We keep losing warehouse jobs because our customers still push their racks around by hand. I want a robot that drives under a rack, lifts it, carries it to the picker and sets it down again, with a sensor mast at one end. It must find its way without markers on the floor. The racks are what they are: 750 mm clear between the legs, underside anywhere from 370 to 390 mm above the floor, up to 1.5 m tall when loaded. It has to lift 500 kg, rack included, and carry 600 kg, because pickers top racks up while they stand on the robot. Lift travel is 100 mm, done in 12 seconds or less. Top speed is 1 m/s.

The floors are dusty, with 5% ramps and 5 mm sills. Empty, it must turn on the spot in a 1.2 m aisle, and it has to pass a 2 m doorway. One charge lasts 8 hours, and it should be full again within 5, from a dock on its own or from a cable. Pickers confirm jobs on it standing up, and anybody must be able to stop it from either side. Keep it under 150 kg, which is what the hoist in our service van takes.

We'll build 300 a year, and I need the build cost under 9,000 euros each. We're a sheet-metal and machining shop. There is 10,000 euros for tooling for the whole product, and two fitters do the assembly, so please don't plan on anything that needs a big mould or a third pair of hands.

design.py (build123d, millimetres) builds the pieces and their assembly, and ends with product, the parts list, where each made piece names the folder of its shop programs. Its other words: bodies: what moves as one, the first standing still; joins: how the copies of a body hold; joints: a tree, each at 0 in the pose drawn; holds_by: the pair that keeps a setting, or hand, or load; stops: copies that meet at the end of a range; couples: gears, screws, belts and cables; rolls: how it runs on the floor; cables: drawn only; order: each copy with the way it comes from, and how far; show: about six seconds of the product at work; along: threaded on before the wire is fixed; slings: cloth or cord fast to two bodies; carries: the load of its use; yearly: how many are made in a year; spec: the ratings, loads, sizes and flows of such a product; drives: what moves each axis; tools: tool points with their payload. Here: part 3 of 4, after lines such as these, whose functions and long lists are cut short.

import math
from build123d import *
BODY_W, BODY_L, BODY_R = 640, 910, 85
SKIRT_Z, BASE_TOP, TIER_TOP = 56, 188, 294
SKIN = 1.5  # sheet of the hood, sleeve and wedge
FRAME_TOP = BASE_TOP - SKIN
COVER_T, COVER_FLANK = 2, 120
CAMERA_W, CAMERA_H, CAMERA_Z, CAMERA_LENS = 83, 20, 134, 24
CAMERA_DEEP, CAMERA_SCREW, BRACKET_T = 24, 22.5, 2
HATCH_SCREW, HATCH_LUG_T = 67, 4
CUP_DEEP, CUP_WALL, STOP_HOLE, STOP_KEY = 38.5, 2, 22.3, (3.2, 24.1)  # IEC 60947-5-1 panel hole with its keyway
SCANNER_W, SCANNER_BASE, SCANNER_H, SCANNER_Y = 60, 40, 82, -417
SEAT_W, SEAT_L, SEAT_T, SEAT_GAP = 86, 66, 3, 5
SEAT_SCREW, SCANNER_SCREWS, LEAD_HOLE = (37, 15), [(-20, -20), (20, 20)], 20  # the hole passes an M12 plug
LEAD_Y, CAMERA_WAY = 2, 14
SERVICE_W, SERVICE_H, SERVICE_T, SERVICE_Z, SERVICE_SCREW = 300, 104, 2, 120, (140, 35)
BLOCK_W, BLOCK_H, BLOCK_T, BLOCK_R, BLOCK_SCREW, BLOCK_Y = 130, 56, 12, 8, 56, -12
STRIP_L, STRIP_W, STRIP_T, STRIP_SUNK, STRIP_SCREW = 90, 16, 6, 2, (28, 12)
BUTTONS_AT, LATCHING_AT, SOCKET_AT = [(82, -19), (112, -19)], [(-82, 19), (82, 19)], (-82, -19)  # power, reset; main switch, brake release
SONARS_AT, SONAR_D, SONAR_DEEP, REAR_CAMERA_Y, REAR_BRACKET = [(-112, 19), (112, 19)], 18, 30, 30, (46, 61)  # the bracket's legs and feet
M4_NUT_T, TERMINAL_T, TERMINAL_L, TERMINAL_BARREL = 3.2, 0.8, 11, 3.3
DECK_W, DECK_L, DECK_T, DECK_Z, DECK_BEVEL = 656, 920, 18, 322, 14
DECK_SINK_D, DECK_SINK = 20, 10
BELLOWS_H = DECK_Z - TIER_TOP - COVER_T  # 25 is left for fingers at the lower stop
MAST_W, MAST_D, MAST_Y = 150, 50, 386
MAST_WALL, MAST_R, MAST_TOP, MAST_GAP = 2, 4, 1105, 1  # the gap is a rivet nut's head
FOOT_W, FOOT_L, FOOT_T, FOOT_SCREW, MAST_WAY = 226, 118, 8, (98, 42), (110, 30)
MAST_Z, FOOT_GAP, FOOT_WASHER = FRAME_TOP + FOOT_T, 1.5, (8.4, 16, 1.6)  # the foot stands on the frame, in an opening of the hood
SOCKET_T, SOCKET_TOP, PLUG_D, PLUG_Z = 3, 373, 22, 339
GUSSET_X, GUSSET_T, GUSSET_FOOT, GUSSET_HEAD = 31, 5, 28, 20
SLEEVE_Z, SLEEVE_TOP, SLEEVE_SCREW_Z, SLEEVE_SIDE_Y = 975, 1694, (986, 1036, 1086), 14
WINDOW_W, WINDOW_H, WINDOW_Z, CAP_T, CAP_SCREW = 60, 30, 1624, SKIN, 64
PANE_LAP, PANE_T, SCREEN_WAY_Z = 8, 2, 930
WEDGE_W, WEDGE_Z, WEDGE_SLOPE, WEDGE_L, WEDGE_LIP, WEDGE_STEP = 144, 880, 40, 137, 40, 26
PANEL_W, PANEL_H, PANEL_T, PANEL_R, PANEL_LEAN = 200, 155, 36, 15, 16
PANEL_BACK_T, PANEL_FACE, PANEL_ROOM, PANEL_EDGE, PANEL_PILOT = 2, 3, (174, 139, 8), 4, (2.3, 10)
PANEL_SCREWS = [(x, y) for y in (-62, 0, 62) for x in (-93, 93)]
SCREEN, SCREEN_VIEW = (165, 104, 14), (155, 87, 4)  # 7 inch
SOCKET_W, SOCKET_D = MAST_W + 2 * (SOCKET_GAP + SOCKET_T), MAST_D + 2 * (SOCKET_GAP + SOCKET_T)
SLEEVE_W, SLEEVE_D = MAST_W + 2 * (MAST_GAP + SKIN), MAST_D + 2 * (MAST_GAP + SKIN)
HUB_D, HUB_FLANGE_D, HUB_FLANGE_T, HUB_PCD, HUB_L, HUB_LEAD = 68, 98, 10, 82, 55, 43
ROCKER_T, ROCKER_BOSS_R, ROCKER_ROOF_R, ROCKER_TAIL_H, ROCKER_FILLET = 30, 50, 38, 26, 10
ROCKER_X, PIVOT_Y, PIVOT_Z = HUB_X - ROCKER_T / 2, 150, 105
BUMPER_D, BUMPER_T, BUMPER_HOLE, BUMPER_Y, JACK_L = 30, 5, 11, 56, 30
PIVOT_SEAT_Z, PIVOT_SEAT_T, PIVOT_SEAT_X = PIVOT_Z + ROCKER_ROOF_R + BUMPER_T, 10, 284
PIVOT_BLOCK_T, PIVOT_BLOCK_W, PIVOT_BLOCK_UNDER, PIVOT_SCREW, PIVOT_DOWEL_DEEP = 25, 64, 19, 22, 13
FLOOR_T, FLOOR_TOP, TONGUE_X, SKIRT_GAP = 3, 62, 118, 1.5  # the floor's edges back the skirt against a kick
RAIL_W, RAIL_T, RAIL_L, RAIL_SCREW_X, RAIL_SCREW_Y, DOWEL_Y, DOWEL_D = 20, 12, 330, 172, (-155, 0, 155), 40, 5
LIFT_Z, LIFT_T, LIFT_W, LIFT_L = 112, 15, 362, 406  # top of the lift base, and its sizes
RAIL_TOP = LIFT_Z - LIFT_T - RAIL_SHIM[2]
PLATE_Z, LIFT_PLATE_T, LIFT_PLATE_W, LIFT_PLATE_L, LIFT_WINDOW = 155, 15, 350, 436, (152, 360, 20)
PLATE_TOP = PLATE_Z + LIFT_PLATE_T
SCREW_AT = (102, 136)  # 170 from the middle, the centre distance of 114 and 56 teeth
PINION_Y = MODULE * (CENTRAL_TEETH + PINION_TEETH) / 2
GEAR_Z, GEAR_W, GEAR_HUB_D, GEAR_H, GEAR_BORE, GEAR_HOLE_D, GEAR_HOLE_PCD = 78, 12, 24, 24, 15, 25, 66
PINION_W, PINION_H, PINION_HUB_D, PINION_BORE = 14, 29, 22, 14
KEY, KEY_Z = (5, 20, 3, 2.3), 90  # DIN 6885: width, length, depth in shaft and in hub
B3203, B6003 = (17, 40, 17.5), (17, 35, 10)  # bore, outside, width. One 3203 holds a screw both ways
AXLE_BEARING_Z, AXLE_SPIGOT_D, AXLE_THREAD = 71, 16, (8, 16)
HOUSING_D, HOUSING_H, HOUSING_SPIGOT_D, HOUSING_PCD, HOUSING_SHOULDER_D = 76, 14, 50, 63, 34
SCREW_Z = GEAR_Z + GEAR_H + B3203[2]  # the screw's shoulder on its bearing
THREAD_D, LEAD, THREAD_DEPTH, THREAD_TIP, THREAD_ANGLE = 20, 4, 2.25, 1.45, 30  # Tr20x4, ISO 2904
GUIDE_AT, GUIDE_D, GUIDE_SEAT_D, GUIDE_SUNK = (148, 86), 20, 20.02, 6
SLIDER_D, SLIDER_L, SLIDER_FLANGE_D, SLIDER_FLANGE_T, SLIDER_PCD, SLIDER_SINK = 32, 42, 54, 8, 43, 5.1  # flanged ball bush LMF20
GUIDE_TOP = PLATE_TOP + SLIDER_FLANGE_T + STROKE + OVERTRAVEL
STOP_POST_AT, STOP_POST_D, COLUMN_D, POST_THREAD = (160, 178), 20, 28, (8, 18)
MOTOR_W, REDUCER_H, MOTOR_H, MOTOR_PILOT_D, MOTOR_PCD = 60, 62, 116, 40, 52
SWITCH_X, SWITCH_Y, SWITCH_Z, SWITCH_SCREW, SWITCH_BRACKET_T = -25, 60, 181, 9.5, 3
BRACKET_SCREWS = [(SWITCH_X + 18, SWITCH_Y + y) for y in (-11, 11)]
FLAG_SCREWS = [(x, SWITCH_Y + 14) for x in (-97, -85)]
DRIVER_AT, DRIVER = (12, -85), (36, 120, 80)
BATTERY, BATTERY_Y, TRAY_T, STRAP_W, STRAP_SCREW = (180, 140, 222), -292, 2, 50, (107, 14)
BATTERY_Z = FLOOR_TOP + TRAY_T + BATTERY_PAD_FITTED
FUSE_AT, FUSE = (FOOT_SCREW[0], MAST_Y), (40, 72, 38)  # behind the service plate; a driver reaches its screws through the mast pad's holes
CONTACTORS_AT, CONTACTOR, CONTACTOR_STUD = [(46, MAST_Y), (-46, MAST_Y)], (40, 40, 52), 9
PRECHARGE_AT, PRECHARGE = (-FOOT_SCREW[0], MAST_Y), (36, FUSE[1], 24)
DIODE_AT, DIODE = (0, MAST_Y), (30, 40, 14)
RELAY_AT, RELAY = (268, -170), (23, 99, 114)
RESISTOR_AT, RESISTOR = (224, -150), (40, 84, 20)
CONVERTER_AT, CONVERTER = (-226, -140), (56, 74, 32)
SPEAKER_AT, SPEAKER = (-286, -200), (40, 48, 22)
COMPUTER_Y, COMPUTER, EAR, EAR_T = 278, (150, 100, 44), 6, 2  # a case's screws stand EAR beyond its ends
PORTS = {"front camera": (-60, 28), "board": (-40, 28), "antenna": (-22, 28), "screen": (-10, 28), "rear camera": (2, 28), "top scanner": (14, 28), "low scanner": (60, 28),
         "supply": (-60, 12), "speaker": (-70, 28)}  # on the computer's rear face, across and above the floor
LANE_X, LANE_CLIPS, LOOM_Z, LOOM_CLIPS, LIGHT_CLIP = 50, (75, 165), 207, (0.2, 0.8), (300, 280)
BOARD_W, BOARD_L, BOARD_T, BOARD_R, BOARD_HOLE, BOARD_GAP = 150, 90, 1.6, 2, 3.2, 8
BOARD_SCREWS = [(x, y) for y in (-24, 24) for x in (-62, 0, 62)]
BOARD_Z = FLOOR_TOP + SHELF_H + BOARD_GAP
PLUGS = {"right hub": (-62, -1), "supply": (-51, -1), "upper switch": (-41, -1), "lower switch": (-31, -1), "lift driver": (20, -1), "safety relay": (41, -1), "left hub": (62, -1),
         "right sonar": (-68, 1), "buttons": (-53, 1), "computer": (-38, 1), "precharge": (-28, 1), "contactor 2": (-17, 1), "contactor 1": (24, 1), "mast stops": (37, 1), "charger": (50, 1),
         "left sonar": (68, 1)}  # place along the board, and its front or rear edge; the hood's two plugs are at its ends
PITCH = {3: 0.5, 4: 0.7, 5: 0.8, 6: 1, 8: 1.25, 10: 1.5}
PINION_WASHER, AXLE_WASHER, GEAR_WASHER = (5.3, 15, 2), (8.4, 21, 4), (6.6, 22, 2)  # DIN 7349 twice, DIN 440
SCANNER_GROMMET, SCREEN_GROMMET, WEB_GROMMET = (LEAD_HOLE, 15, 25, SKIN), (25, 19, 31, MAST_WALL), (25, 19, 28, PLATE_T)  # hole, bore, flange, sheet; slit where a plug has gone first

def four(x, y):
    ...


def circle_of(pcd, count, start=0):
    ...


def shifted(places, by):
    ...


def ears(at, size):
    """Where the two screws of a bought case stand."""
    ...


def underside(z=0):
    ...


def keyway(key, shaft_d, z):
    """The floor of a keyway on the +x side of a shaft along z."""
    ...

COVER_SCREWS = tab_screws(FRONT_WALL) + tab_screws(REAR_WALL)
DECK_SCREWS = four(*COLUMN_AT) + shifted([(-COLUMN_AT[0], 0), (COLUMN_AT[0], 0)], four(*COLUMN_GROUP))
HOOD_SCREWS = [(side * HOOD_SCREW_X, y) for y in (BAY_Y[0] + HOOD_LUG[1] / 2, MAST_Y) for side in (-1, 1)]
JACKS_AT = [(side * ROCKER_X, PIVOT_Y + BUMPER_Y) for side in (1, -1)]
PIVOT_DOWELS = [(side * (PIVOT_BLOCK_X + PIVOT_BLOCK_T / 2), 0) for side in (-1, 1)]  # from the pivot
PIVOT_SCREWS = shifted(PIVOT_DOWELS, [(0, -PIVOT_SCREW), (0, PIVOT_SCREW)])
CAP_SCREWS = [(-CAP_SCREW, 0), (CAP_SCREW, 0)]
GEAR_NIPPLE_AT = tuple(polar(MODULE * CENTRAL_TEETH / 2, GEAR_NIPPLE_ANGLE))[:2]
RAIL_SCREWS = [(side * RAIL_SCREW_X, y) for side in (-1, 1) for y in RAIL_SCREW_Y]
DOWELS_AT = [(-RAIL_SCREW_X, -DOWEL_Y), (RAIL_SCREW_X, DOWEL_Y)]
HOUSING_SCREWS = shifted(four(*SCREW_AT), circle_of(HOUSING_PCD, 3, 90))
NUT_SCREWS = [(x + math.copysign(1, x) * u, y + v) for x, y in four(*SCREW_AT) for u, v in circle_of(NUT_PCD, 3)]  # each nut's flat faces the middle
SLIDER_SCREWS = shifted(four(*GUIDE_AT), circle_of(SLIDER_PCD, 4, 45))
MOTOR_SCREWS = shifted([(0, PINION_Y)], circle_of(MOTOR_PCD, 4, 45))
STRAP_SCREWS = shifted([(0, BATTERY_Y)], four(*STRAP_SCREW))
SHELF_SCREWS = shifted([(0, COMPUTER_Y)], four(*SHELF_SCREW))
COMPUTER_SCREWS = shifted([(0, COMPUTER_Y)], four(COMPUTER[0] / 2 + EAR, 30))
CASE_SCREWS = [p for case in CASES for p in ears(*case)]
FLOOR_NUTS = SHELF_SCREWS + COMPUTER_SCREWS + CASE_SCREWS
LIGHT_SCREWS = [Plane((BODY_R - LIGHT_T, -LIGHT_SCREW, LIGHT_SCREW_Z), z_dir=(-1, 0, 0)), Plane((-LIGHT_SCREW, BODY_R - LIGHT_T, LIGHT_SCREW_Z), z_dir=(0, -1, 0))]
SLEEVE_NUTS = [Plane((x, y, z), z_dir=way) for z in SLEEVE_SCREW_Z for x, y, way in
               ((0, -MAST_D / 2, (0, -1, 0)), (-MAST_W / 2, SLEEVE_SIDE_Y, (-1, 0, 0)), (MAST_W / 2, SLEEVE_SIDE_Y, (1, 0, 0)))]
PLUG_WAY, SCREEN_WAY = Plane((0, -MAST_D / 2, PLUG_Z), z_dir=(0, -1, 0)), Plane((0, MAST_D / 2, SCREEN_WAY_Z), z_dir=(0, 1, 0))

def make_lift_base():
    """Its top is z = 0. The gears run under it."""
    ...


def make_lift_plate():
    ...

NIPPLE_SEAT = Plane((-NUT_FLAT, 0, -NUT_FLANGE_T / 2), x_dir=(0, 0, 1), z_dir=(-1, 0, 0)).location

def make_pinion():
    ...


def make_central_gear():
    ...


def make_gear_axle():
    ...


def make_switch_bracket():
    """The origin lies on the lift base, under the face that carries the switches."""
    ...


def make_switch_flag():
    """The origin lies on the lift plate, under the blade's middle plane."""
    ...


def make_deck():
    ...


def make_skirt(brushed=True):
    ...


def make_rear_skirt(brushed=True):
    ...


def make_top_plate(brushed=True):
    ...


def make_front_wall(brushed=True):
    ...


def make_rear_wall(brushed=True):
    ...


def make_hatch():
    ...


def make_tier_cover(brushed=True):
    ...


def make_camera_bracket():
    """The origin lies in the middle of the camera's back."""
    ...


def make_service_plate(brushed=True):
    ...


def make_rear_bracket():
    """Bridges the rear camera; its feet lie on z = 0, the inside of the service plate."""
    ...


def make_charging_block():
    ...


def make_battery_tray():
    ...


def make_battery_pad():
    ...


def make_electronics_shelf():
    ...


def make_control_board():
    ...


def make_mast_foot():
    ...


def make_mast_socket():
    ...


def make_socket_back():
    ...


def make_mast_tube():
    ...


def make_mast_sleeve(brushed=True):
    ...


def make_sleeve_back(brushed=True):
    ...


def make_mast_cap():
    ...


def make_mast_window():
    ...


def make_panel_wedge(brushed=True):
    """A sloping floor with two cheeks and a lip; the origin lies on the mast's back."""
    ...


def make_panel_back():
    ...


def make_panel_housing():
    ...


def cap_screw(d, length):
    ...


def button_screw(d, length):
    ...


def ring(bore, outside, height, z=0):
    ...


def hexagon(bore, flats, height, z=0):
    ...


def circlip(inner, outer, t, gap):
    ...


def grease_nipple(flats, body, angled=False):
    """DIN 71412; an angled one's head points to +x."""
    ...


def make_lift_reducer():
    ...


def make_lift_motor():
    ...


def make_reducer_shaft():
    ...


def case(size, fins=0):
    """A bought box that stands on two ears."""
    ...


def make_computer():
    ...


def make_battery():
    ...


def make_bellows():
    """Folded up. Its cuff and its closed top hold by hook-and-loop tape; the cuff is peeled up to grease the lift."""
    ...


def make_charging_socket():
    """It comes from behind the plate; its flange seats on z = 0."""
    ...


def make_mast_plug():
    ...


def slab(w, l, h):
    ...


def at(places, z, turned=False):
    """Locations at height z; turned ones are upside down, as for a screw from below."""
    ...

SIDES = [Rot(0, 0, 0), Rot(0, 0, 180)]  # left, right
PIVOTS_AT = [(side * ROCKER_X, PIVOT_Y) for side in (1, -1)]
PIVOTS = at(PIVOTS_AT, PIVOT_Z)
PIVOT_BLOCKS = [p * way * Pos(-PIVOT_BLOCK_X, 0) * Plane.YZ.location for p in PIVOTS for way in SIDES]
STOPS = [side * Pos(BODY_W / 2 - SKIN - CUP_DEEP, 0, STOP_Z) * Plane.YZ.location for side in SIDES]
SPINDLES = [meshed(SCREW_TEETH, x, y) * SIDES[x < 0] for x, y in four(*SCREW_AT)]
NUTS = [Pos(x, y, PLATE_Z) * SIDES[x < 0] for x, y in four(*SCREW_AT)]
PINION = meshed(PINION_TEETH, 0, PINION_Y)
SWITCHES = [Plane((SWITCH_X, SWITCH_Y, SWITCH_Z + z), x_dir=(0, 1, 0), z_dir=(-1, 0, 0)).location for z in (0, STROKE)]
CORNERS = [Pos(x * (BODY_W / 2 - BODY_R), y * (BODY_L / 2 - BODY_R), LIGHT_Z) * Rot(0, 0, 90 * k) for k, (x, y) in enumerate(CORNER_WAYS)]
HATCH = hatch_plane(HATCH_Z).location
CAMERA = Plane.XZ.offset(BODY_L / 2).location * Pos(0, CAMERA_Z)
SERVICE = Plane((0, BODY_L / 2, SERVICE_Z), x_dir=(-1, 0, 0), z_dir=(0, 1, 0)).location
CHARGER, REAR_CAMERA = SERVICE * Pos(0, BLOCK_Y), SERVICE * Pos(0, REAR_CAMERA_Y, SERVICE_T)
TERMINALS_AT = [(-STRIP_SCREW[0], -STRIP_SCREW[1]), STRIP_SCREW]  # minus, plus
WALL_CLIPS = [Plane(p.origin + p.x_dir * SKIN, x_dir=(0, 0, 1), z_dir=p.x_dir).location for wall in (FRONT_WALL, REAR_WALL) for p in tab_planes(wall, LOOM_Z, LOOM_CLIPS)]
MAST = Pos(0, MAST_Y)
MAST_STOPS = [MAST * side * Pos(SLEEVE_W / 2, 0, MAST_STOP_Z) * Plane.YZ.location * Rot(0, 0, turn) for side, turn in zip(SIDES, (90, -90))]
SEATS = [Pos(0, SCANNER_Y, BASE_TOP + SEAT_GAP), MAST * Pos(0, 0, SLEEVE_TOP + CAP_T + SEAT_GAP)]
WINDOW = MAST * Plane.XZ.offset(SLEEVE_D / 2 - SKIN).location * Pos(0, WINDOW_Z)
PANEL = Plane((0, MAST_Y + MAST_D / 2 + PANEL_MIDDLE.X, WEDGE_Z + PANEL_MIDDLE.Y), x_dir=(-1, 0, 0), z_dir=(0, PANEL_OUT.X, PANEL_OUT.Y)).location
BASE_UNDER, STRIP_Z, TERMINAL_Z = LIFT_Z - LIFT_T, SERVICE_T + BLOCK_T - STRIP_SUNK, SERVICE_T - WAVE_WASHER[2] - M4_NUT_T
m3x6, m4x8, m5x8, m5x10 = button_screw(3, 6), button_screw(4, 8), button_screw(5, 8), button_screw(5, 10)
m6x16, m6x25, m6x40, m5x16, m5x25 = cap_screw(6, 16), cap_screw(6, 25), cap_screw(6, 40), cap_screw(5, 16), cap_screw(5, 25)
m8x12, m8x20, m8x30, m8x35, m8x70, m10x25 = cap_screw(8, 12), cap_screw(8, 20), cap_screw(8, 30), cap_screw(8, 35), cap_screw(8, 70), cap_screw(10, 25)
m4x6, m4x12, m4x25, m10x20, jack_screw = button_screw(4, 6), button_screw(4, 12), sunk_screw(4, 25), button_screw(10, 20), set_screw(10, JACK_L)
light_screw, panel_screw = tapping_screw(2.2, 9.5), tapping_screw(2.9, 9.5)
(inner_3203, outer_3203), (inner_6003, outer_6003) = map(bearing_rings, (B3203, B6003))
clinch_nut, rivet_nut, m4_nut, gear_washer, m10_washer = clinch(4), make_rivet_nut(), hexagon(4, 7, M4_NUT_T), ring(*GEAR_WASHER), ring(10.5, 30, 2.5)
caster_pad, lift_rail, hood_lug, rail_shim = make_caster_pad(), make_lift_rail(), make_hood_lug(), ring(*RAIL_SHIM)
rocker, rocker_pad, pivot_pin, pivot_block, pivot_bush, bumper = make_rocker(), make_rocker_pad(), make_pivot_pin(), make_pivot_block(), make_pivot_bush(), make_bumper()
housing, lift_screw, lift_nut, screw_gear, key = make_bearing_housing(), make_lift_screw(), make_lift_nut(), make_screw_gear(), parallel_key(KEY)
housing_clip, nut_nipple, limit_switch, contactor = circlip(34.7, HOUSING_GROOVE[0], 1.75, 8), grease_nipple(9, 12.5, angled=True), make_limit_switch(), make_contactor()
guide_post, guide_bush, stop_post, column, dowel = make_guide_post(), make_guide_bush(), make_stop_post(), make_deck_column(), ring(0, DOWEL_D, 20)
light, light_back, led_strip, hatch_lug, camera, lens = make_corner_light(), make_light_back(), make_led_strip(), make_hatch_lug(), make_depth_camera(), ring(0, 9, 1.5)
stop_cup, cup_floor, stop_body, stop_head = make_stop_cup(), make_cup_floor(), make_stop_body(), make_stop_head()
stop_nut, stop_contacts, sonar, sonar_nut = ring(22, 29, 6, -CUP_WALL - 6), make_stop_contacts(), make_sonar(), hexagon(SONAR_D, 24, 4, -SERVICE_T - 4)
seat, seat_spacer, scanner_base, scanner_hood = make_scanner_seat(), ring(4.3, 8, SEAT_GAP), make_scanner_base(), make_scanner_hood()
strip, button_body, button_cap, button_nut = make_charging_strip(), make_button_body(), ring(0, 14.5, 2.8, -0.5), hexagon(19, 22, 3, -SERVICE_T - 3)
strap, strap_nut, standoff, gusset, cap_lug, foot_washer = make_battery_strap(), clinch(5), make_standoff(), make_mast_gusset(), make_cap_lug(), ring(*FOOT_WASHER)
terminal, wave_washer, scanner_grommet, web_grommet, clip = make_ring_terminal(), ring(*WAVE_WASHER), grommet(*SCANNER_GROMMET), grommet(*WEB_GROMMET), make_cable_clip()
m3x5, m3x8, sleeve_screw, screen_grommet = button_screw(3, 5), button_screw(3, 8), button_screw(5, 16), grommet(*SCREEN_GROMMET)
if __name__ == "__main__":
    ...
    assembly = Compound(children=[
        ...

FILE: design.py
        *[p * m8x70 for p in at(shifted(PIVOTS_AT, PIVOT_SCREWS), PIVOT_Z - PIVOT_BLOCK_UNDER, True)],  # Pivot screw
        *[p * dowel for p in at(shifted(PIVOTS_AT, PIVOT_DOWELS), PIVOT_SEAT_Z + PIVOT_SEAT_T, True)],  # Pivot dowel
        *[p * Pos(0, y, ROCKER_ROOF_R) * bumper for p in PIVOTS for y in (-BUMPER_Y, BUMPER_Y)],  # Bumper
        *[p * jack_screw for p in at(JACKS_AT, PIVOT_SEAT_Z + JACK_L)],  # Jack screw

        Pos(0, 0, LIFT_Z) * make_lift_base(),  # Lift base-1
        *[p * rail_shim for p in at(RAIL_SCREWS, RAIL_TOP)],  # Rail shim
        *[p * m6x25 for p in at(RAIL_SCREWS, LIFT_Z)],  # Rail screw
        *[p * dowel for p in at(DOWELS_AT, RAIL_TOP - RAIL_T)],  # Rail dowel
        *[p * housing for p in at(four(*SCREW_AT), LIFT_Z)],  # Bearing housing
        *[p * m5x25 for p in at(HOUSING_SCREWS, LIFT_Z + HOUSING_H)],  # Housing screw
        *[p * outer_3203 for p in at(four(*SCREW_AT), SCREW_Z - B3203[2])],  # Screw bearing outer
        *[p * inner_3203 for p in at(four(*SCREW_AT), SCREW_Z - B3203[2])],  # Screw bearing inner
        *[p * housing_clip for p in at(four(*SCREW_AT), SCREW_Z)],  # Housing circlip
        *[p * Pos(0, 0, SCREW_Z) * lift_screw for p in SPINDLES],  # Lift screw
        *[p * keyway(KEY, GEAR_BORE, KEY_Z) * key for p in SPINDLES],  # Screw key
        *[p * Pos(0, 0, GEAR_Z) * screw_gear for p in SPINDLES],  # Screw gear
        *[p * gear_washer for p in at(four(*SCREW_AT), GEAR_Z, True)],  # Gear washer
        *[p * m6x16 for p in at(four(*SCREW_AT), GEAR_Z - GEAR_WASHER[2], True)],  # Gear screw
        Pos(0, 0, GEAR_Z) * make_central_gear(),  # Central gear-1
        Pos(0, 0, BASE_UNDER) * make_gear_axle(),  # Gear axle-1
        *[Pos(0, 0, AXLE_BEARING_Z + z) * outer_6003 for z in (B6003[2], 0)],  # Axle bearing outer
        *[Pos(0, 0, AXLE_BEARING_Z + z) * inner_6003 for z in (B6003[2], 0)],  # Axle bearing inner
        underside(AXLE_BEARING_Z) * circlip(30.2, 37, 1.5, 6.8),  # Bore circlip-1
        underside(AXLE_BEARING_Z) * circlip(16.2, 20.8, 1, 3.3),  # Shaft circlip-1
        Pos(0, 0, LIFT_Z) * ring(*AXLE_WASHER),  # Axle washer-1
        Pos(0, 0, LIFT_Z + AXLE_WASHER[2]) * cap_screw(8, 16),  # Axle screw-1
        Pos(*GEAR_NIPPLE_AT, LIFT_Z) * grease_nipple(7, 3),  # Gear nipple-1
        Pos(0, PINION_Y, LIFT_Z) * make_lift_reducer(),  # Lift reducer-1
        Pos(0, PINION_Y, LIFT_Z + REDUCER_H) * make_lift_motor(),  # Lift motor-1
        PINION * Pos(0, 0, LIFT_Z) * make_reducer_shaft(),  # Reducer shaft-1
        *[p * m5x25 for p in at(MOTOR_SCREWS, BASE_UNDER, True)],  # Reducer screw
        PINION * keyway(KEY, PINION_BORE, KEY_Z) * key,  # Pinion key-1
        PINION * Pos(0, 0, GEAR_Z - 1) * make_pinion(),  # Pinion-1
        PINION * underside(GEAR_Z - 1) * ring(*PINION_WASHER),  # Pinion washer-1
        PINION * underside(GEAR_Z - 1 - PINION_WASHER[2]) * button_screw(5, 12),  # Pinion screw-1
        *[p * guide_post for p in at(four(*GUIDE_AT), LIFT_Z - GUIDE_SUNK)],  # Guide post
        *[p * m10x25 for p in at(four(*GUIDE_AT), BASE_UNDER, True)],  # Guide screw
        *[p * m10_washer for p in at(four(*GUIDE_AT), GUIDE_TOP)],  # Guide cap
        *[p * m10x20 for p in at(four(*GUIDE_AT), GUIDE_TOP + 2.5)],  # Guide cap screw
        *[p * stop_post for p in at(four(*STOP_POST_AT), LIFT_Z)],  # Stop post
        *[p * m8x30 for p in at(four(*STOP_POST_AT), BASE_UNDER, True)],  # Stop post screw
        Pos(SWITCH_X, SWITCH_Y, LIFT_Z) * make_switch_bracket(),  # Switch bracket-1
        *[p * limit_switch for p in SWITCHES],  # Limit switch
        *[p * Pos(x, 0, 4) * m3x8 for p in SWITCHES for x in (-SWITCH_SCREW, SWITCH_SCREW)],  # Switch screw
        Pos(*DRIVER_AT, LIFT_Z) * case(DRIVER, 5),  # Lift driver-1
        *[p * m4x12 for p in at(BRACKET_SCREWS, LIFT_Z + SWITCH_BRACKET_T) + at(ears(DRIVER_AT, DRIVER), LIFT_Z + EAR_T)],  # Base screw
        *[p * clip for y in LANE_CLIPS for p in at(four(LANE_X, y), LIFT_Z)],  # Base clip

        *[p * lift_nut for p in NUTS],  # Lift nut
        *[p * NIPPLE_SEAT * nut_nipple for p in NUTS],  # Nut nipple
        Pos(0, 0, PLATE_Z) * make_lift_plate(),  # Lift plate-1
        *[p * m5x25 for p in at(NUT_SCREWS, PLATE_TOP)],  # Nut screw
        *[p * guide_bush for p in at(four(*GUIDE_AT), PLATE_TOP + SLIDER_FLANGE_T, True)],  # Guide bush
        *[p * m5x16 for p in at(SLIDER_SCREWS, PLATE_TOP + SLIDER_FLANGE_T - SLIDER_SINK)],  # Guide bush screw
        Pos(SWITCH_X, SWITCH_Y, PLATE_TOP) * make_switch_flag(),  # Switch flag-1
        *[p * m4x8 for p in at(FLAG_SCREWS, PLATE_TOP + SKIN)],  # Flag screw
        *[p * column for p in at(DECK_SCREWS, PLATE_TOP)],  # Deck column
        *[p * m8x30 for p in at(DECK_SCREWS, PLATE_Z, True)],  # Column screw
        Pos(0, 0, DECK_Z) * make_deck(),  # Deck-1
        *[p * m8x20 for p in at(DECK_SCREWS, DECK_Z + DECK_T - DECK_SINK)],  # Deck screw
        Pos(0, 0, DECK_Z - BELLOWS_H) * make_bellows(),  # Bellows-1

        Pos(0, BATTERY_Y, FLOOR_TOP) * make_battery_tray(),  # Battery tray-1
        Pos(0, BATTERY_Y, FLOOR_TOP + TRAY_T) * make_battery_pad(),  # Battery pad-1
        Pos(0, BATTERY_Y, BATTERY_Z) * make_battery(),  # Battery-1
        *[Pos(0, BATTERY_Y, FLOOR_TOP + TRAY_T) * side * strap for side in SIDES],  # Battery strap
        *[p * m5x10 for p in at(STRAP_SCREWS, FLOOR_TOP + 2 * TRAY_T)],  # Strap screw
        Pos(*FUSE_AT, FLOOR_TOP) * case(FUSE),  # Fuse block-1
        *[p * contactor for p in at(CONTACTORS_AT, FLOOR_TOP)],  # Contactor
        Pos(*PRECHARGE_AT, FLOOR_TOP) * case(PRECHARGE),  # Precharge unit-1
        Pos(*RELAY_AT, FLOOR_TOP) * case(RELAY),  # Safety relay-1
        Pos(*DIODE_AT, FLOOR_TOP) * case(DIODE),  # Charging diode-1
        Pos(*CONVERTER_AT, FLOOR_TOP) * case(CONVERTER, 7),  # Converter-1
        Pos(*RESISTOR_AT, FLOOR_TOP) * case(RESISTOR, 5),  # Braking resistor-1
        Pos(*SPEAKER_AT, FLOOR_TOP) * case(SPEAKER),  # Speaker-1
        Pos(0, COMPUTER_Y, FLOOR_TOP) * make_computer(),  # Computer-1
        *[p * m4x8 for p in at(CASE_SCREWS + COMPUTER_SCREWS, FLOOR_TOP + EAR_T)],  # Case screw
        Pos(0, COMPUTER_Y, FLOOR_TOP) * make_electronics_shelf(),  # Electronics shelf-1
        *[p * m4x8 for p in at(SHELF_SCREWS, FLOOR_TOP + TRAY_T)],  # Shelf screw
        *[Pos(0, COMPUTER_Y) * p * standoff for p in at(BOARD_SCREWS, BOARD_Z - BOARD_GAP)],  # Board standoff
        *[Pos(0, COMPUTER_Y) * p * m3x5 for p in at(BOARD_SCREWS, BOARD_Z - BOARD_GAP - TRAY_T, True) + at(BOARD_SCREWS, BOARD_Z + BOARD_T)],  # Board screw
        Pos(0, COMPUTER_Y, BOARD_Z) * make_control_board(),  # Control board-1

        make_skirt(),  # Skirt-1
        make_rear_skirt(),  # Rear skirt-1
        Pos(0, 0, FRAME_TOP) * make_top_plate(),  # Top plate-1
        Pos(0, 0, BASE_TOP) * make_front_wall(),  # Front wall-1
        Pos(0, 0, BASE_TOP) * make_rear_wall(),  # Rear wall-1
        *[p * m5x8 for p in at(HOOD_SCREWS, BASE_TOP)],  # Hood screw
        *[p * light_back for p in CORNERS],  # Light back
        *[p * led_strip for p in CORNERS],  # Light strip
        *[p * light for p in CORNERS],  # Corner light
        *[p * s.location * Pos(0, 0, SKIN) * light_screw for p in CORNERS for s in LIGHT_SCREWS],  # Light screw
        HATCH * make_hatch(),  # Hatch-1
        *[HATCH * side * Pos(HATCH_SCREW, 0, -SKIN) * hatch_lug for side in SIDES],  # Hatch lug
        *[HATCH * side * Pos(HATCH_SCREW, 0) * m4x6 for side in SIDES],  # Hatch screw
        *[p * stop_cup for p in STOPS],  # Stop cup
        *[p * cup_floor for p in STOPS],  # Cup floor
        *[p * stop_body for p in STOPS + MAST_STOPS],  # Stop body
        *[p * stop_head for p in STOPS + MAST_STOPS],  # Stop head
        *[p * stop_nut for p in STOPS + [q * Pos(0, 0, CUP_WALL - SKIN) for q in MAST_STOPS]],  # Stop nut
        *[p * Rot(0, 0, 90) * stop_contacts for p in STOPS + MAST_STOPS],  # Stop contacts
        Pos(0, CAMERA_DEEP - BODY_L / 2, CAMERA_Z) * make_camera_bracket(),  # Camera bracket-1
        *[p * camera for p in (CAMERA, REAR_CAMERA)],  # Depth camera
        *[p * Pos(k * CAMERA_LENS, 0, -2) * lens for p in (CAMERA, REAR_CAMERA) for k in (-1, 0, 1)],  # Camera lens

        *[p * Pos(x, 0) * underside(-CAMERA_DEEP - BRACKET_T) * m3x6 for p in (CAMERA, REAR_CAMERA) for x in (-CAMERA_SCREW, CAMERA_SCREW)],  # Camera screw
        *[p * seat for p in SEATS],  # Scanner seat
        *[p * q * seat_spacer for p in SEATS for q in at(four(*SEAT_SCREW), -SEAT_GAP)],  # Seat spacer
        *[p * q * m4x12 for p in SEATS for q in at(four(*SEAT_SCREW), SEAT_T)],  # Seat screw
        *[p * q * clinch_nut for p in SEATS for q in at(four(*SEAT_SCREW), -SEAT_GAP - SKIN, True)],  # Seat nut
        *[p * Pos(0, LEAD_Y, -SEAT_GAP) * scanner_grommet for p in SEATS],  # Scanner grommet
        SEATS[0] * Pos(0, 0, SEAT_T) * scanner_base,  # Low scanner-1
        SEATS[1] * Pos(0, 0, SEAT_T) * scanner_base,  # Top scanner-1
        *[p * Pos(0, 0, SEAT_T + SCANNER_BASE) * scanner_hood for p in SEATS],  # Scanner hood
        *[p * q * m3x8 for p in SEATS for q in at(SCANNER_SCREWS, 0, True)],  # Scanner screw
        *[p * clip for p in WALL_CLIPS + at(four(*LIGHT_CLIP), FRAME_TOP, True)],  # Hood clip
        Pos(0, 0, TIER_TOP) * make_tier_cover(),  # Tier cover-1
        *[p * clinch_nut for p in at(COVER_SCREWS, TIER_TOP - SKIN, True)],  # Cover nut
        *[p * m4x6 for p in at(COVER_SCREWS, TIER_TOP + COVER_T)],  # Cover screw

        SERVICE * make_service_plate(),  # Service plate-1
        *[SERVICE * p * clinch_nut for p in at(four(*SERVICE_SCREW), -SKIN, True)],  # Service nut
        *[SERVICE * p * m4x6 for p in at(four(*SERVICE_SCREW), SERVICE_T)],  # Service screw
        SERVICE * Pos(0, REAR_CAMERA_Y) * make_rear_bracket(),  # Rear bracket-1
        *[SERVICE * p * sonar for p in at(SONARS_AT, SERVICE_T)],  # Ultrasonic sensor
        *[SERVICE * p * sonar_nut for p in at(SONARS_AT, SERVICE_T)],  # Sensor nut
        CHARGER * Pos(0, 0, SERVICE_T) * make_charging_block(),  # Charging block-1
        *[CHARGER * Pos(x, 0) * underside() * m4x12 for x in (-BLOCK_SCREW, BLOCK_SCREW)],  # Block screw
        *[CHARGER * Pos(0, side * STRIP_SCREW[1], STRIP_Z) * strip for side in (-1, 1)],  # Charging strip
        *[CHARGER * p * m4x25 for p in at(four(*STRIP_SCREW), STRIP_Z + STRIP_T)],  # Strip screw
        *[CHARGER * p * wave_washer for p in at(four(*STRIP_SCREW), SERVICE_T, True)],  # Strip washer
        *[CHARGER * p * m4_nut for p in at(four(*STRIP_SCREW), TERMINAL_Z + M4_NUT_T, True) + at(TERMINALS_AT, TERMINAL_Z - TERMINAL_T, True)],  # Strip nut
        *[CHARGER * Pos(x, y) * SIDES[x < 0] * underside(TERMINAL_Z) * terminal for x, y in TERMINALS_AT],  # Ring terminal
        SERVICE * Pos(SOCKET_AT) * make_charging_socket(),  # Charging socket-1
        SERVICE * Pos(SOCKET_AT) * hexagon(16, 18, 2, SERVICE_T),  # Charging socket nut-1
        *[SERVICE * p * button_body for p in at(BUTTONS_AT, SERVICE_T)],  # Button body
        *[SERVICE * p * button_cap for p in at(BUTTONS_AT, SERVICE_T)],  # Button cap
        *[SERVICE * p * button_nut for p in at(BUTTONS_AT, SERVICE_T)],  # Button nut
        SERVICE * Pos(*LATCHING_AT[0], SERVICE_T) * button_body,  # Main switch body-1
        SERVICE * Pos(*LATCHING_AT[0], SERVICE_T) * button_cap,  # Main switch cap-1
        SERVICE * Pos(*LATCHING_AT[0], SERVICE_T) * button_nut,  # Main switch nut-1
        SERVICE * Pos(*LATCHING_AT[1], SERVICE_T) * button_body,  # Release switch body-1
        SERVICE * Pos(*LATCHING_AT[1], SERVICE_T) * button_cap,  # Release switch cap-1
        SERVICE * Pos(*LATCHING_AT[1], SERVICE_T) * button_nut,  # Release switch nut-1

        MAST * Pos(0, 0, FRAME_TOP) * make_mast_foot(),  # Mast foot-1
        *[MAST * p * foot_washer for p in at(four(*FOOT_SCREW), MAST_Z)],  # Foot washer
        *[MAST * p * m8x20 for p in at(four(*FOOT_SCREW), MAST_Z + FOOT_WASHER[2])],  # Foot screw
        MAST * Pos(0, 0, MAST_Z) * make_mast_socket(),  # Mast socket-1
        MAST * Pos(0, SOCKET_D / 2, MAST_Z) * make_socket_back(),  # Socket back-1
        *[MAST * Pos(side * GUSSET_X, -SOCKET_D / 2, MAST_Z) * gusset for side in (-1, 1)],  # Mast gusset
        MAST * Plane.XZ.offset(SOCKET_D / 2).location * Pos(0, PLUG_Z) * make_mast_plug(),  # Mast plug-1
        MAST * Pos(0, 0, MAST_Z) * make_mast_tube(),  # Mast tube-1
        *[MAST * p.location * rivet_nut for p in SLEEVE_NUTS],  # Mast nut
        *[MAST * p.location * Pos(0, 0, MAST_GAP + SKIN) * sleeve_screw for p in SLEEVE_NUTS],  # Sleeve screw
        MAST * Pos(0, 0, SLEEVE_Z) * make_mast_sleeve(),  # Mast sleeve-1
        MAST * Pos(0, SLEEVE_D / 2, SLEEVE_Z) * make_sleeve_back(),  # Sleeve back-1
        MAST * Pos(0, 0, SLEEVE_TOP) * make_mast_cap(),  # Mast cap-1
        *[MAST * p * cap_lug for p in at(CAP_SCREWS, SLEEVE_TOP)],  # Cap lug
        *[MAST * p * m5x8 for p in at(CAP_SCREWS, SLEEVE_TOP + CAP_T)],  # Cap screw
        WINDOW * make_mast_window(),  # Mast window-1
        WINDOW * Pos(0, 0, -PANE_T) * slab(50, 20, 2),  # Antenna-1
        MAST * Pos(0, MAST_D / 2, WEDGE_Z) * make_panel_wedge(),  # Panel wedge-1
        PANEL * make_panel_back(),  # Panel back-1
        *[p * screen_grommet for p in (MAST * SCREEN_WAY.location, PANEL * Pos(0, 0, PANEL_BACK_T))],  # Screen grommet
        PANEL * Pos(0, 0, PANEL_BACK_T) * make_panel_housing(),  # Panel housing-1
        PANEL * Pos(0, 0, PANEL_T - PANEL_FACE) * slab(*SCREEN),  # Screen-1
        *[PANEL * p * panel_screw for p in at(PANEL_SCREWS, 0, True)],  # Panel screw
    ])


# ================================================================ the product
def named(name, *numbers):
    return [f"{name}-{k}" for k in numbers]


def first(name, count, start=1):
    return named(name, *range(start, start + count))


def each(number, *names):
    return [f"{name}-{number}" for name in names]


def thread(d, start, end, male=False, pitch=None):
    return {"male": male, "d": d, "pitch": pitch or PITCH[d], "from": list(start), "to": list(end)}


def tapped(d, places, z0, z1):
    return [thread(d, (x, y, z0), (x, y, z1)) for x, y in places]


def unit(name, grams, finish, material="aluminium", **more):
    return {"bought": name, "grams": grams, "finish": finish, "material": material, **more}


def put(copies, way=(0, 0, 1), travel=60, **more):
    return {"put": [copies] if isinstance(copies, str) else copies, "from": list(way), "travel": travel, **more}


def group(name, *steps):
    return {"group": name, "steps": list(steps)}


def joined(how, ones, others):
    """Pairs the two lists; a single name goes with every one of the other."""
    ones, others = [[c] if isinstance(c, str) else c for c in (ones, others)]
    return [[ones[k % len(ones)], others[k % len(others)], how] for k in range(max(len(ones), len(others)))]


def outward(place, sign=1):
    return tuple(round(sign * v, 4) for v in Plane(place).z_dir)


def hinge(name, on, point, axis):
    return {"name": name, "type": "hinge", "on": on, "moves": name, "at": list(point), "axis": list(axis)}


def cable(d, *corners, finish="black rubber", end=None):
    """A cable along straight runs with round corners; end is its last point, on a body that moves."""
    points = [Vector(c) for c in corners]
    ways = [(b - a).normalized() for a, b in zip(points, points[1:])]
    through = [(points[0], ways[0])]
    for corner, u, v in zip(points[1:], ways, ways[1:]):
        back = 3.2 * d * math.tan(math.radians(u.get_angle(v)) / 2)
        through += [(corner - u * back, u), (corner + v * back, v)]
    through.append((points[-1], ways[-1]))
    return {"d": d, "finish": finish, "through": [["frame", [round(v, 2) for v in p], [round(v, 3) for v in w]] for p, w in through] + ([end] if end else [])}


def plug(name, y, z=None):
    """From a socket at the board's edge, straight out to y."""
    x, edge = PLUGS[name]
    return (x, COMPUTER_Y + edge * BOARD_L / 2, PLUG_LEVEL), (x, y, z or PLUG_LEVEL)


def port(name, y):
    """From y straight into a socket of the computer."""
    x, z = PORTS[name]
    return (x, y, FLOOR_TOP + z), (x, COMPUTER_Y + COMPUTER[1] / 2 - 1, FLOOR_TOP + z)


UP, DOWN, LEFT, RIGHT, FORE, AFT = (0, 0, 1), (0, 0, -1), (1, 0, 0), (-1, 0, 0), (0, -1, 0), (0, 1, 0)
HANDS = [(1, "left", 1, LEFT, RIGHT), (2, "right", -1, RIGHT, LEFT)]  # copy, name, sign of x, outward, inward
WHITE, BLACK, GREY, ZINC, ANODISED = "#e9e9e7 paint", "#2b2b2c paint", "#55585c paint", "zinc steel", "aluminium"
S235, DC01, AL6061, AL5052, CRMO = "mild steel S235", "steel DC01", "aluminium 6061-T6", "aluminium 5052-H32", "alloy steel 42CrMo4"
MADE = {
    (S235, GREY): "Floor, Web, Bulkhead, Rear bulkhead, Cross wall, Caster pad, Pivot seat, Lift rail, Mast pad, Hood lug",
    (S235, ZINC): "Rocker pad",
    (S235, WHITE): "Hatch lug, Stop cup, Mast foot, Mast socket, Socket back, Mast gusset, Mast tube, Cap lug",
    (DC01, WHITE): "Skirt, Rear skirt, Top plate, Front wall, Rear wall, Light back, Cup floor, Camera bracket, Hatch, Service plate, Rear bracket, Mast sleeve, Sleeve back, Mast cap, Panel wedge, Panel back",
    (DC01, ZINC): "Switch bracket, Switch flag, Battery tray, Battery strap",
    (AL6061, ANODISED): "Rocker, Pivot block, Lift base, Lift plate, Bearing housing, Stop post, Deck column",
    (AL6061, BLACK): "Deck",
    (AL5052, BLACK): "Tier cover",
    (AL5052, WHITE): "Scanner seat",
    (AL5052, ANODISED): "Electronics shelf",
    (CRMO, "blackened steel"): "Central gear, Screw gear, Pinion, Gear axle",
    (CRMO, "bright steel"): "Lift screw",
    ("hardened shaft steel", "ground steel"): "Guide post, Pivot pin",
    ("phosphor bronze", "bronze"): "Lift nut",
    ("copper", "nickel"): "Charging strip",
    ("acetal (POM)", "black plastic"): "Charging block",
    ("PC", "#bfeaff plastic"): "Corner light",
    ("acrylic", "#58585a plastic"): "Mast window",
    ("ABS", "#e9e9e7 plastic"): "Panel housing",
    ("rubber NBR", "black rubber"): "Bumper",
    ("foam", "black foam"): "Battery pad",
    ("FR4", "green"): "Control board",
}
# The screws of gears, axle, hubs, rockers, casters, lift nuts, guide caps and mast foot are set with medium thread lock
# The faces under the mast's foot, its washers, the pivot blocks and the rail shims are masked and stay bare
# Screws and gears run in lithium EP 2 grease, given every 3 months through the cover's five holes with the deck up
STANDARD = {
    "ISO4762 M5x16": "Guide bush screw", "ISO4762 M5x25": "Reducer screw, Nut screw, Housing screw",
    "ISO4762 M6x16": "Gear screw", "ISO4762 M6x25": "Rail screw", "ISO4762 M6x40": "Hub screw", "ISO4762 M8x12": "Caster screw",
    "ISO4762 M8x16": "Axle screw", "ISO4762 M8x20": "Foot screw", "ISO4762 M8x30": "Stop post screw, Column screw", "ISO4762 M8x35": "Pad screw", "ISO4762 M8x70": "Pivot screw",
    "ISO4762 M10x25": "Guide screw", "ISO7380 M3x5": "Board screw", "ISO7380 M3x6": "Camera screw", "ISO7380 M3x8": "Switch screw, Scanner screw",
    "ISO7380 M4x6": "Hatch screw, Cover screw, Service screw", "ISO7380 M4x8": "Flag screw, Case screw, Shelf screw", "ISO7380 M4x12": "Base screw, Block screw, Seat screw",
    "ISO7380 M5x8": "Hood screw, Cap screw", "ISO7380 M5x10": "Strap screw", "ISO7380 M5x12": "Pinion screw", "ISO7089 M8": "Foot washer",
    "ISO7380 M10x20": "Guide cap screw", "ISO10642 M4x25": "Strip screw", "ISO4032 M4": "Strip nut", "DIN137 M4": "Strip washer", "ISO2338 5x20": "Rail dowel, Pivot dowel",
    "TAPPING 2.2x9.5": "Light screw", "TAPPING 2.9x9.5": "Panel screw", "CLINCH M4": "Floor nut, Seat nut, Cover nut, Service nut", "CLINCH M5": "Strap nut",
    "BEARING 6003": "Axle bearing outer, Axle bearing inner",
}
HUB = "geared hub servo wheel 152 x 50, 16:1 planetary, 36 V 400 W, 23 N m, with driver, brake, 24 V brake release input and absolute encoder"
CASTER = "heavy swivel castor, top plate 100 x 85, 100 x 32 polyurethane, 250 kg"
GEARMOTOR = "servo gear motor 60 frame, 36 V 400 W, 3000 rpm, 10:1 planetary gearbox, with encoder and holding brake"
SCREW_BEARING, STOP = "sealed double-row angular contact ball bearing 3203, 17 x 40 x 17.5", "emergency stop button 22 mm, 30 mm head, twist release, 2 NC"
BUTTON, GX16 = "panel push button 19 mm, momentary, flush, 5 A", "GX aviation connector, 16 mm panel socket, 3 pins, 125 V, 7 A"
MAIN_SWITCH, RELEASE_SWITCH = "panel push button 19 mm, latching, flush, 5 A", "panel push button 19 mm, latching, changeover, flush, 5 A"
SCANNER, DEPTH_CAMERA = "laser scanner 40 m, 270 degrees, 60 x 60 x 82, 24 V 4 W, with lead and plug", "stereo depth camera, USB, 5 V 2 W"
SONAR = "ultrasonic distance sensor M18, 30 to 800 mm, 24 V 0.6 W"
PARALLEL_KEY = unit("parallel key DIN6885 A 5 x 5 x 20, steel C45", 3.7, "bright steel", "steel C45")
CABLE_CLIP = unit("self-adhesive cable clip with gate, 28 x 18 inside", 3, "white plastic", "pa66")
NIPPLE_THREADS = [thread(6, (0, 0, -5.5), (0, 0, 0), True)]
BOUGHT = {
    "Deck screw": {"bought": "ISO4762 M8x20", "finish": "blackened steel"},
    "Sleeve screw": {"bought": "ISO7380 M5x16", "finish": "blackened steel"},
    # A parked jack screw bears on nothing, so a locking patch on the thread in the pivot seat keeps it from working down onto the rocker
    "Jack screw": unit(f"self-locking set screw ISO4026 M10x{JACK_L}, with nylon thread lock patch DIN 267-28", 16.5, "blackened steel", "steel", threads=[thread(10, (0, 0, 0), (0, 0, -JACK_L), True)]),
    "Hub motor": unit(HUB, 3200, "#3a3a3c paint", "steel", threads=tapped(6, circle_of(HUB_PCD, 6), 0, HUB_FLANGE_T)),
    "Drive wheel": unit(HUB, 3300, "#2e2e30 rubber", "polyurethane on steel"),
    "Caster plate": unit(CASTER, 370, ZINC, ZINC), "Caster fork": unit(CASTER, 360, "blackened steel", "steel"), "Caster wheel": unit(CASTER, 380, "black rubber", "polyurethane on nylon"),
    "Pivot bush": unit("flanged composite bush 20 x 23 x 21.5, flange 30", 19.6, "tin-plated steel", "mild steel strip with sintered bronze and PTFE lining"),
    "Screw bearing outer": unit(SCREW_BEARING, 68, "ground steel", "bearing steel 100Cr6"), "Screw bearing inner": unit(SCREW_BEARING, 28, "ground steel", "bearing steel 100Cr6"),
    "Housing circlip": unit("bore circlip DIN 472 40 x 1.75, groove 42.5 x 1.85", 4.7, "blackened spring steel", "spring steel", flexible=True),
    "Screw key": PARALLEL_KEY, "Pinion key": PARALLEL_KEY, "Base clip": CABLE_CLIP, "Hood clip": CABLE_CLIP,
    "Nut nipple": unit("grease nipple M6, DIN 71412 C, 90 degrees", 8.3, ZINC, ZINC, threads=NIPPLE_THREADS),
    "Gear nipple": unit("grease nipple M6, DIN 71412 A, straight", 3.1, ZINC, ZINC, threads=NIPPLE_THREADS),
    "Rail shim": unit("shim ring 6 x 12 x 1, steel, DIN 988", 0.7, "steel", "steel strip, cold rolled"),
    "Bellows": unit("lift bellows made to measure, coated fabric, 25 to 150 high, with hook-and-loop tape", 750, "black fabric", "fabric"),
    "Gear washer": unit("large washer DIN 440 M6, 22 x 2, zinc steel", 5.4, ZINC, ZINC),
    "Pinion washer": unit("thick washer DIN 7349 M5, 15 x 2, zinc steel", 2.4, ZINC, ZINC),
    "Axle washer": unit("thick washer DIN 7349 M8, 21 x 4, zinc steel", 9.1, ZINC, ZINC),
    "Guide cap": unit("large washer ISO7093 M10, 30 x 2.5, zinc steel", 12, ZINC, ZINC),
    "Bore circlip": unit("bore circlip DIN 472 35 x 1.5, groove 37 x 1.6", 3.3, "blackened spring steel", "spring steel", flexible=True),
    "Shaft circlip": unit("shaft circlip DIN 471 17 x 1, groove 16.2 x 1.1", 0.8, "blackened spring steel", "spring steel", flexible=True),
    "Lift reducer": unit(GEARMOTOR, 800, "aluminium", threads=tapped(5, circle_of(MOTOR_PCD, 4, 45), 0, 12)),
    "Lift motor": unit(GEARMOTOR, 1700, "black paint"),
    "Reducer shaft": unit(GEARMOTOR, 85, "ground steel", "steel", threads=tapped(5, [(0, 0)], GEAR_Z - LIFT_Z, GEAR_Z - LIFT_Z + 13)),
    "Guide bush": unit("linear ball bush 20 x 32 x 42, flanged, 882 N", 180, "ground steel", "bearing steel"),
    "Limit switch": unit("slotted optical switch, 5 mm gap, 24 V", 4, "black plastic", "PBT"),
    "Lift driver": unit("servo driver 20 to 60 V, 15 A, 45 A peak, CAN, with brake output and chopper", 350, "#23262b paint"),
    "Battery": unit("lithium iron phosphate battery pack 38.4 V 27 Ah, 60 A, with fuse, protection board, thermistors and switch input", 10000, "#3c3e42 paint", "steel"),
    "Fuse block": unit("fused distribution block 58 V, main fuse 40 A, five fused ways, return bar", 160, "black plastic", "PA6 V0"),
    "Contactor": unit("sealed DC contactor 100 A, coil 24 V 4 W, with mirror contact", 190, "black plastic", "PA6 V0"),
    "Precharge unit": unit("precharge unit 60 V, 10 ohm 25 W resistor with relay, coil 24 V 0.5 W", 60, "black plastic", "PA6 V0"),
    "Safety relay": unit("two-channel emergency stop relay 24 V 2 W, PL e, monitored reset, force-guided contacts, on a screw-on foot", 190, "#d9b310 plastic", "PA6 V0"),
    "Charging diode": unit("ideal diode module with two separate inputs, 60 V 15 A", 30, "black plastic", "PA6 V0"),
    "Converter": unit("DC converter 30 to 60 V in, 24 V 6 A out", 270, "aluminium"),
    "Braking resistor": unit("aluminium-clad braking resistor 5 ohm 100 W", 130, "aluminium"),
    "Speaker": unit("cased loudspeaker 8 ohm 3 W", 40, "black plastic", "ABS"),
    "Computer": unit("fanless navigation computer 24 V 25 W, with inertial sensor and radio", 900, "#23262b paint"),
    "Board standoff": unit("hexagon standoff M3 x 8, female-female, 5.5 across flats, brass", 1.41, "brass", "brass", threads=tapped(3, [(0, 0)], 0, BOARD_GAP)),
    "Light strip": unit("flexible LED strip 24 V 1.5 W, 10 wide, self-adhesive", 5, "white plastic", "silicone"),
    "Stop body": unit(STOP, 14, "black plastic", "pa6", threads=[thread(22, (0, 0, -13), (0, 0, -0.5), True, 1.5)]),
    "Stop head": unit(STOP, 9, "red plastic", "pa6"),
    "Stop nut": unit(STOP, 4, "grey plastic", "pa6", threads=[thread(22, (0, 0, -8), (0, 0, -2), pitch=1.5)]),
    "Stop contacts": unit(STOP, 28, "grey plastic", "pa6"),
    "Depth camera": unit(DEPTH_CAMERA, 70, "#1b1c20 plastic", threads=tapped(3, [(-CAMERA_SCREW, 0), (CAMERA_SCREW, 0)], -CAMERA_DEEP, 6 - CAMERA_DEEP)),
    "Camera lens": unit(DEPTH_CAMERA, 0.3, "#3f6a4c plastic", "glass"),
    "Ultrasonic sensor": unit(SONAR, 18, "black plastic", "PBT", threads=[thread(SONAR_D, (0, 0, 0), (0, 0, -22), True, 1)]),
    "Sensor nut": unit(SONAR, 1, "black plastic", "PBT", threads=[thread(SONAR_D, (0, 0, -2), (0, 0, -6), pitch=1)]),
    "Low scanner": unit(SCANNER, 150, "#1d1e20 paint", threads=tapped(3, SCANNER_SCREWS, 0, 7)),
    "Top scanner": unit(SCANNER, 150, "#b4b4b4 paint", threads=tapped(3, SCANNER_SCREWS, 0, 7)),
    "Scanner hood": unit(SCANNER, 50, "#141414 plastic", "PC"),
    "Seat spacer": unit("aluminium spacer M4 x 5, bore 4.3, outside 8", 0.5, "aluminium"),
    "Ring terminal": unit("bare crimp ring terminal DIN 46234 M4, 1.5 mm2", 0.6, "tin", "copper, tinned"),
    "Charging socket": unit(GX16, 12, "nickel", "zinc alloy", threads=[thread(16, (0, 0, 0), (0, 0, 11.5), True, 1)]),
    "Charging socket nut": unit(GX16, 1.4, "nickel", "brass", threads=[thread(16, (0, 0, 2), (0, 0, 4), pitch=1)]),
    **{f"{name} {part}": unit(sold_as, *rest, **more) for name, sold_as in (("Button", BUTTON), ("Main switch", MAIN_SWITCH), ("Release switch", RELEASE_SWITCH)) for part, *rest, more in (
        ("body", 21.6, "stainless steel", "stainless steel 304", {"threads": [thread(19, (0, 0, 0), (0, 0, -16), True, 1)]}),
        ("cap", 3.6, "stainless steel", "stainless steel 304", {}),
        ("nut", 4.2, "nickel", "nickel brass", {"threads": [thread(19, (0, 0, -2), (0, 0, -5), pitch=1)]}))},
    "Mast nut": unit("blind rivet nut M5, flat head, sheet 0.5-3, steel", 2, ZINC, ZINC, threads=tapped(5, [(0, 0)], -6.5, -12)),
    "Mast plug": unit("rubber blanking plug for a 22 mm hole", 3, "#3a3a3a rubber", "rubber"),
    **{name: unit(f"rubber grommet for a {hole} mm hole, {hole} x {bore}, {sheet} mm panel", grams, "black rubber", "rubber", flexible=True)
       for name, (hole, bore, _, sheet), grams in (("Scanner grommet", SCANNER_GROMMET, 1.9), ("Screen grommet", SCREEN_GROMMET, 3), ("Web grommet", WEB_GROMMET, 3.6))},
    "Antenna": unit("self-adhesive patch antenna, 2.4 and 5 GHz", 4, "black plastic", "FR4"),
    "Screen": unit("7 inch touch screen 1024 x 600, 5 V 3 W, with bonding tape", 260, "#10141c plastic", "glass"),
}

BODIES = {
    "frame": ["Floor-1"],
    **{f"{hand} rocker": [*each(k, "Rocker", "Pivot pin", "Hub motor", "Rocker pad"), *first("Hub screw", 6, 6 * k - 5), *first("Pad screw", 3, 3 * k - 2),
                          f"Caster plate-{5 - k}", *first("Caster screw", 4, 17 - 4 * k)] for k, hand, *_ in HANDS},
    **{f"{hand} wheel": [f"Drive wheel-{k}"] for k, hand, *_ in HANDS},
    **{f"caster swivel {k}": [f"Caster fork-{k}"] for k in range(1, 5)},
    **{f"caster wheel {k}": [f"Caster wheel-{k}"] for k in range(1, 5)},
    "deck": ["Deck-1", "Lift plate-1", "Switch flag-1", *first("Lift nut", 4), *first("Nut nipple", 4), *first("Nut screw", 12), *first("Guide bush", 4), *first("Guide bush screw", 16),
             *first("Flag screw", 2), *first("Deck column", 12), *first("Column screw", 12), *first("Deck screw", 12)],
    **{f"lift screw {k}": each(k, "Lift screw", "Screw bearing inner", "Screw key", "Screw gear", "Gear washer", "Gear screw") for k in range(1, 5)},
    "central gear": ["Central gear-1", "Bore circlip-1", *first("Axle bearing outer", 2)],
    "pinion": each(1, "Reducer shaft", "Pinion key", "Pinion", "Pinion washer", "Pinion screw"),
    **{f"{hand} stop": [f"Stop head-{k}"] for k, hand, *_ in HANDS},
    **{f"{hand} mast stop": [f"Stop head-{k + 2}"] for k, hand, *_ in HANDS},
    "power button": ["Button cap-1"], "reset button": ["Button cap-2"], "main switch": ["Main switch cap-1"], "brake release": ["Release switch cap-1"],
}

JOINS = [
    # Frame: MIG fillet welds; the rails and the mast pad are welded from below only. It is drilled and tapped in one jig afterwards
    *joined("weld", "Floor-1", ["Rear bulkhead-1", *first("Web", 2), *first("Bulkhead", 2), *first("Cross wall", 2)]), *joined("weld", first("Bulkhead", 2), first("Web", 2)),
    *joined("weld", "Rear bulkhead-1", first("Web", 2) + first("Pivot seat", 2)), *joined("weld", first("Pivot seat", 2), first("Web", 2)), *joined("weld", named("Cross wall", 1, 1, 2, 2), first("Web", 2)),
    *joined("weld", first("Caster pad", 2), named("Web", 2, 1)), *joined("weld", first("Caster pad", 2), named("Bulkhead", 2, 1)),
    *joined("weld", first("Hood lug", 2), named("Bulkhead", 2, 1)), *joined("weld", first("Lift rail", 2), first("Web", 2)), *joined("weld", "Mast pad-1", first("Web", 2)),
    *joined("press", first("Floor nut", len(FLOOR_NUTS)) + first("Strap nut", 4), "Floor-1"), *joined("snap", first("Web grommet", 4), named("Web", 1, 1, 2, 2)),
    # Suspension and lift. Bushes and dowels are sold oversize for their H7 holes, and drawn as fitted
    *joined("press", first("Pivot bush", 4), first("Pivot block", 4)), *joined("press", first("Pivot pin", 2), first("Rocker", 2)),
    *joined("press", first("Pivot dowel", 4), named("Pivot seat", 1, 1, 2, 2)), *joined("glue", first("Bumper", 4), named("Pivot seat", 1, 1, 2, 2)),
    *joined("press", first("Rail dowel", 2), named("Lift rail", 2, 1)), *joined("press", first("Screw bearing inner", 4), first("Lift screw", 4)),
    *joined("press", first("Axle bearing outer", 2), "Central gear-1"), *joined("glue", first("Base clip", 8), "Lift base-1"), *joined("glue", "Bellows-1", ["Tier cover-1", "Deck-1"]),
    # Hood: TIG stitch welds inside, outside corners welded through and ground
    *joined("weld", "Top plate-1", ["Skirt-1", "Rear skirt-1", "Front wall-1", "Rear wall-1", "Camera bracket-1", *first("Light back", 4)]),
    *joined("weld", "Skirt-1", ["Rear skirt-1", "Front wall-1", "Rear wall-1", *first("Stop cup", 2)]), *joined("weld", "Front wall-1", first("Hatch lug", 2)),
    *joined("weld", first("Cup floor", 2), first("Stop cup", 2)), ["Rear bracket-1", "Service plate-1", "weld"],
    *joined("press", first("Seat nut", 4), "Top plate-1"), *joined("press", first("Seat nut", 4, 5), "Mast cap-1"), *joined("press", first("Service nut", 4), "Rear skirt-1"),
    *joined("press", first("Cover nut", 4), "Front wall-1"), *joined("press", first("Cover nut", 4, 5), "Rear wall-1"),
    *joined("glue", first("Light strip", 4), first("Light back", 4)), ["Battery pad-1", "Battery tray-1", "glue"],
    *joined("glue", first("Hood clip", 12), 4 * ["Front wall-1"] + 4 * ["Rear wall-1"] + 4 * ["Top plate-1"]),
    # Mast: TIG welds; the sleeve's back is welded only above the tube, so that its sides spring to the nuts. Window, antenna and screen are on bonding tape
    *joined("weld", "Mast foot-1", ["Mast socket-1", "Socket back-1", *first("Mast gusset", 2)]), *joined("weld", "Mast socket-1", ["Socket back-1", *first("Mast gusset", 2)]),
    *joined("weld", "Mast tube-1", ["Mast socket-1", "Socket back-1"]), *joined("weld", "Panel wedge-1", ["Mast tube-1", "Panel back-1"]), *joined("weld", "Mast sleeve-1", ["Sleeve back-1", *first("Cap lug", 2)]),
    *joined("crimp", first("Mast nut", 9), "Mast tube-1"),  # each is upset to a collar behind the wall
    ["Mast plug-1", "Mast socket-1", "press"],
    *joined("snap", first("Scanner grommet", 2) + first("Screen grommet", 2), ["Top plate-1", "Mast cap-1", "Mast tube-1", "Panel back-1"]),
    ["Mast window-1", "Mast sleeve-1", "glue"], ["Antenna-1", "Mast window-1", "glue"], ["Screen-1", "Panel housing-1", "glue"],
]

ORDER = [
    put("Floor-1"), put(first("Floor nut", len(FLOOR_NUTS)) + first("Strap nut", 4), DOWN, 20),
    put(["Rear bulkhead-1", *first("Bulkhead", 2), *first("Cross wall", 2)], UP, 140),
    *[step for k, hand, _, _, back in HANDS for step in (group(f"{hand} web", put(f"Web-{k}"), put(f"Lift rail-{k}", back)), put(f"@{hand} web", UP, 140))],
    put(first("Caster pad", 2), DOWN, 90), put(first("Pivot seat", 2)), put("Mast pad-1"), put(first("Hood lug", 2)),
    put(first("Pivot dowel", 4) + first("Jack screw", 2)), put(first("Bumper", 4), DOWN, 100), *[put(first("Web grommet", 2, 2 * k - 1), out, 140) for k, _, _, out, _ in HANDS],
    *[put(each(k, "Caster plate", "Caster fork", "Caster wheel"), DOWN, 90) for k in (1, 2)], put(first("Caster screw", 8), DOWN, 140),
    *[group(f"block {k}", put(f"Pivot block-{k}"), put(f"Pivot bush-{k}", outward(p))) for k, p in enumerate(PIVOT_BLOCKS, 1)],
    *[step for k, hand, _, out, back in HANDS for step in (
        group(f"{hand} rocker", put(f"Rocker-{k}"), put(f"Pivot pin-{k}", out, 80), put(each(k, "Hub motor", "Drive wheel"), out, 80), put(first("Hub screw", 6, 6 * k - 5), back),
              put(f"Rocker pad-{k}", AFT, 110), put(first("Pad screw", 3, 3 * k - 2)), put(each(5 - k, "Caster plate", "Caster fork", "Caster wheel"), DOWN, 140),
              put(first("Caster screw", 4, 17 - 4 * k), DOWN, 140), put(f"@block {2 * k - 1}", RIGHT, 70), put(f"@block {2 * k}", LEFT, 100)),
        put(f"@{hand} rocker", DOWN, 140))],
    put(first("Pivot screw", 8), DOWN, 160),
    *[step for k, p in enumerate(SPINDLES, 1) for step in (
        group(f"screw {k}", put(f"Lift screw-{k}"), put(each(k, "Screw bearing outer", "Screw bearing inner"), DOWN), put(f"Screw key-{k}", outward(p * Plane.YZ.location), 40)),
        group(f"spindle {k}", put(f"Bearing housing-{k}"), put(f"@screw {k}"), put(f"Housing circlip-{k}", UP, 180)))],
    group("idler", put("Central gear-1"), *[put(each(k, "Axle bearing outer", "Axle bearing inner"), DOWN) for k in (1, 2)], put("Bore circlip-1", DOWN), put("Gear axle-1"), put("Shaft circlip-1", DOWN)),
    *[group(f"nut {k}", put(f"Lift nut-{k}"), put(f"Nut nipple-{k}", outward(p * NIPPLE_SEAT), 20)) for k, p in enumerate(NUTS, 1)],
    group("gear motor", put(["Lift reducer-1", "Lift motor-1", "Reducer shaft-1"]), put("Pinion key-1", outward(PINION * Plane.YZ.location), 40)),
    group("lift", put("Lift base-1"), put("Gear nipple-1"), put(first("Guide post", 4)), put(first("Guide screw", 4), DOWN), put(first("Stop post", 4)), put(first("Stop post screw", 4), DOWN),
          put("@gear motor"), put(first("Reducer screw", 4), DOWN),
          *[put(f"@spindle {k}", UP, 220) for k in range(1, 5)], put(first("Housing screw", 12), UP, 200), put("@idler", DOWN), put("Axle washer-1", UP, 200), put("Axle screw-1", UP, 200),
          # Each nut is held with its flat toward the middle, and its screw is turned until all four are level; then the gears go on: a tooth is 0.07 mm
          *[put(f"@nut {k + 1}", UP, 148, lead=LEAD, at=[x, y, PLATE_Z]) for k, (x, y) in enumerate(four(*SCREW_AT))],
          put([*first("Screw gear", 4), "Pinion-1"], DOWN), put([*first("Gear washer", 4), "Pinion washer-1"], DOWN), put([*first("Gear screw", 4), "Pinion screw-1"], DOWN),
          put(["Switch bracket-1", "Lift driver-1", *first("Base clip", 8)], UP, 200), put(first("Base screw", 4), UP, 200), put(first("Limit switch", 2), RIGHT, 160), put(first("Switch screw", 4), RIGHT, 160)),
    put(first("Rail dowel", 2) + first("Rail shim", 6), UP, 130), put("@lift", UP, 160), put(first("Rail screw", 6), UP, 200),
    group("carriage", put("Lift plate-1"), put(first("Deck column", 12)), put(first("Column screw", 12), DOWN), put("Switch flag-1", UP, 160), put(first("Flag screw", 2), UP, 160)),
    # The guide bushes place the plate; the nuts are drawn tight last
    put("@carriage", UP, 170), put(first("Guide bush", 4), UP, 200), put(first("Guide bush screw", 16), UP, 180), put(first("Nut screw", 12), UP, 190), put(first("Guide cap", 4)), put(first("Guide cap screw", 4), UP, 70),
    put(["Fuse block-1", *first("Contactor", 2), "Precharge unit-1", "Charging diode-1"], AFT, 120), put(each(1, "Safety relay", "Converter", "Braking resistor", "Speaker", "Computer"), UP, 270),
    put(first("Case screw", len(CASE_SCREWS + COMPUTER_SCREWS)), UP, 270),
    group("shelf", put("Electronics shelf-1"), put(first("Board standoff", 6)), put(first("Board screw", 6), DOWN, 70), put("Control board-1"), put(first("Board screw", 6, 7))),
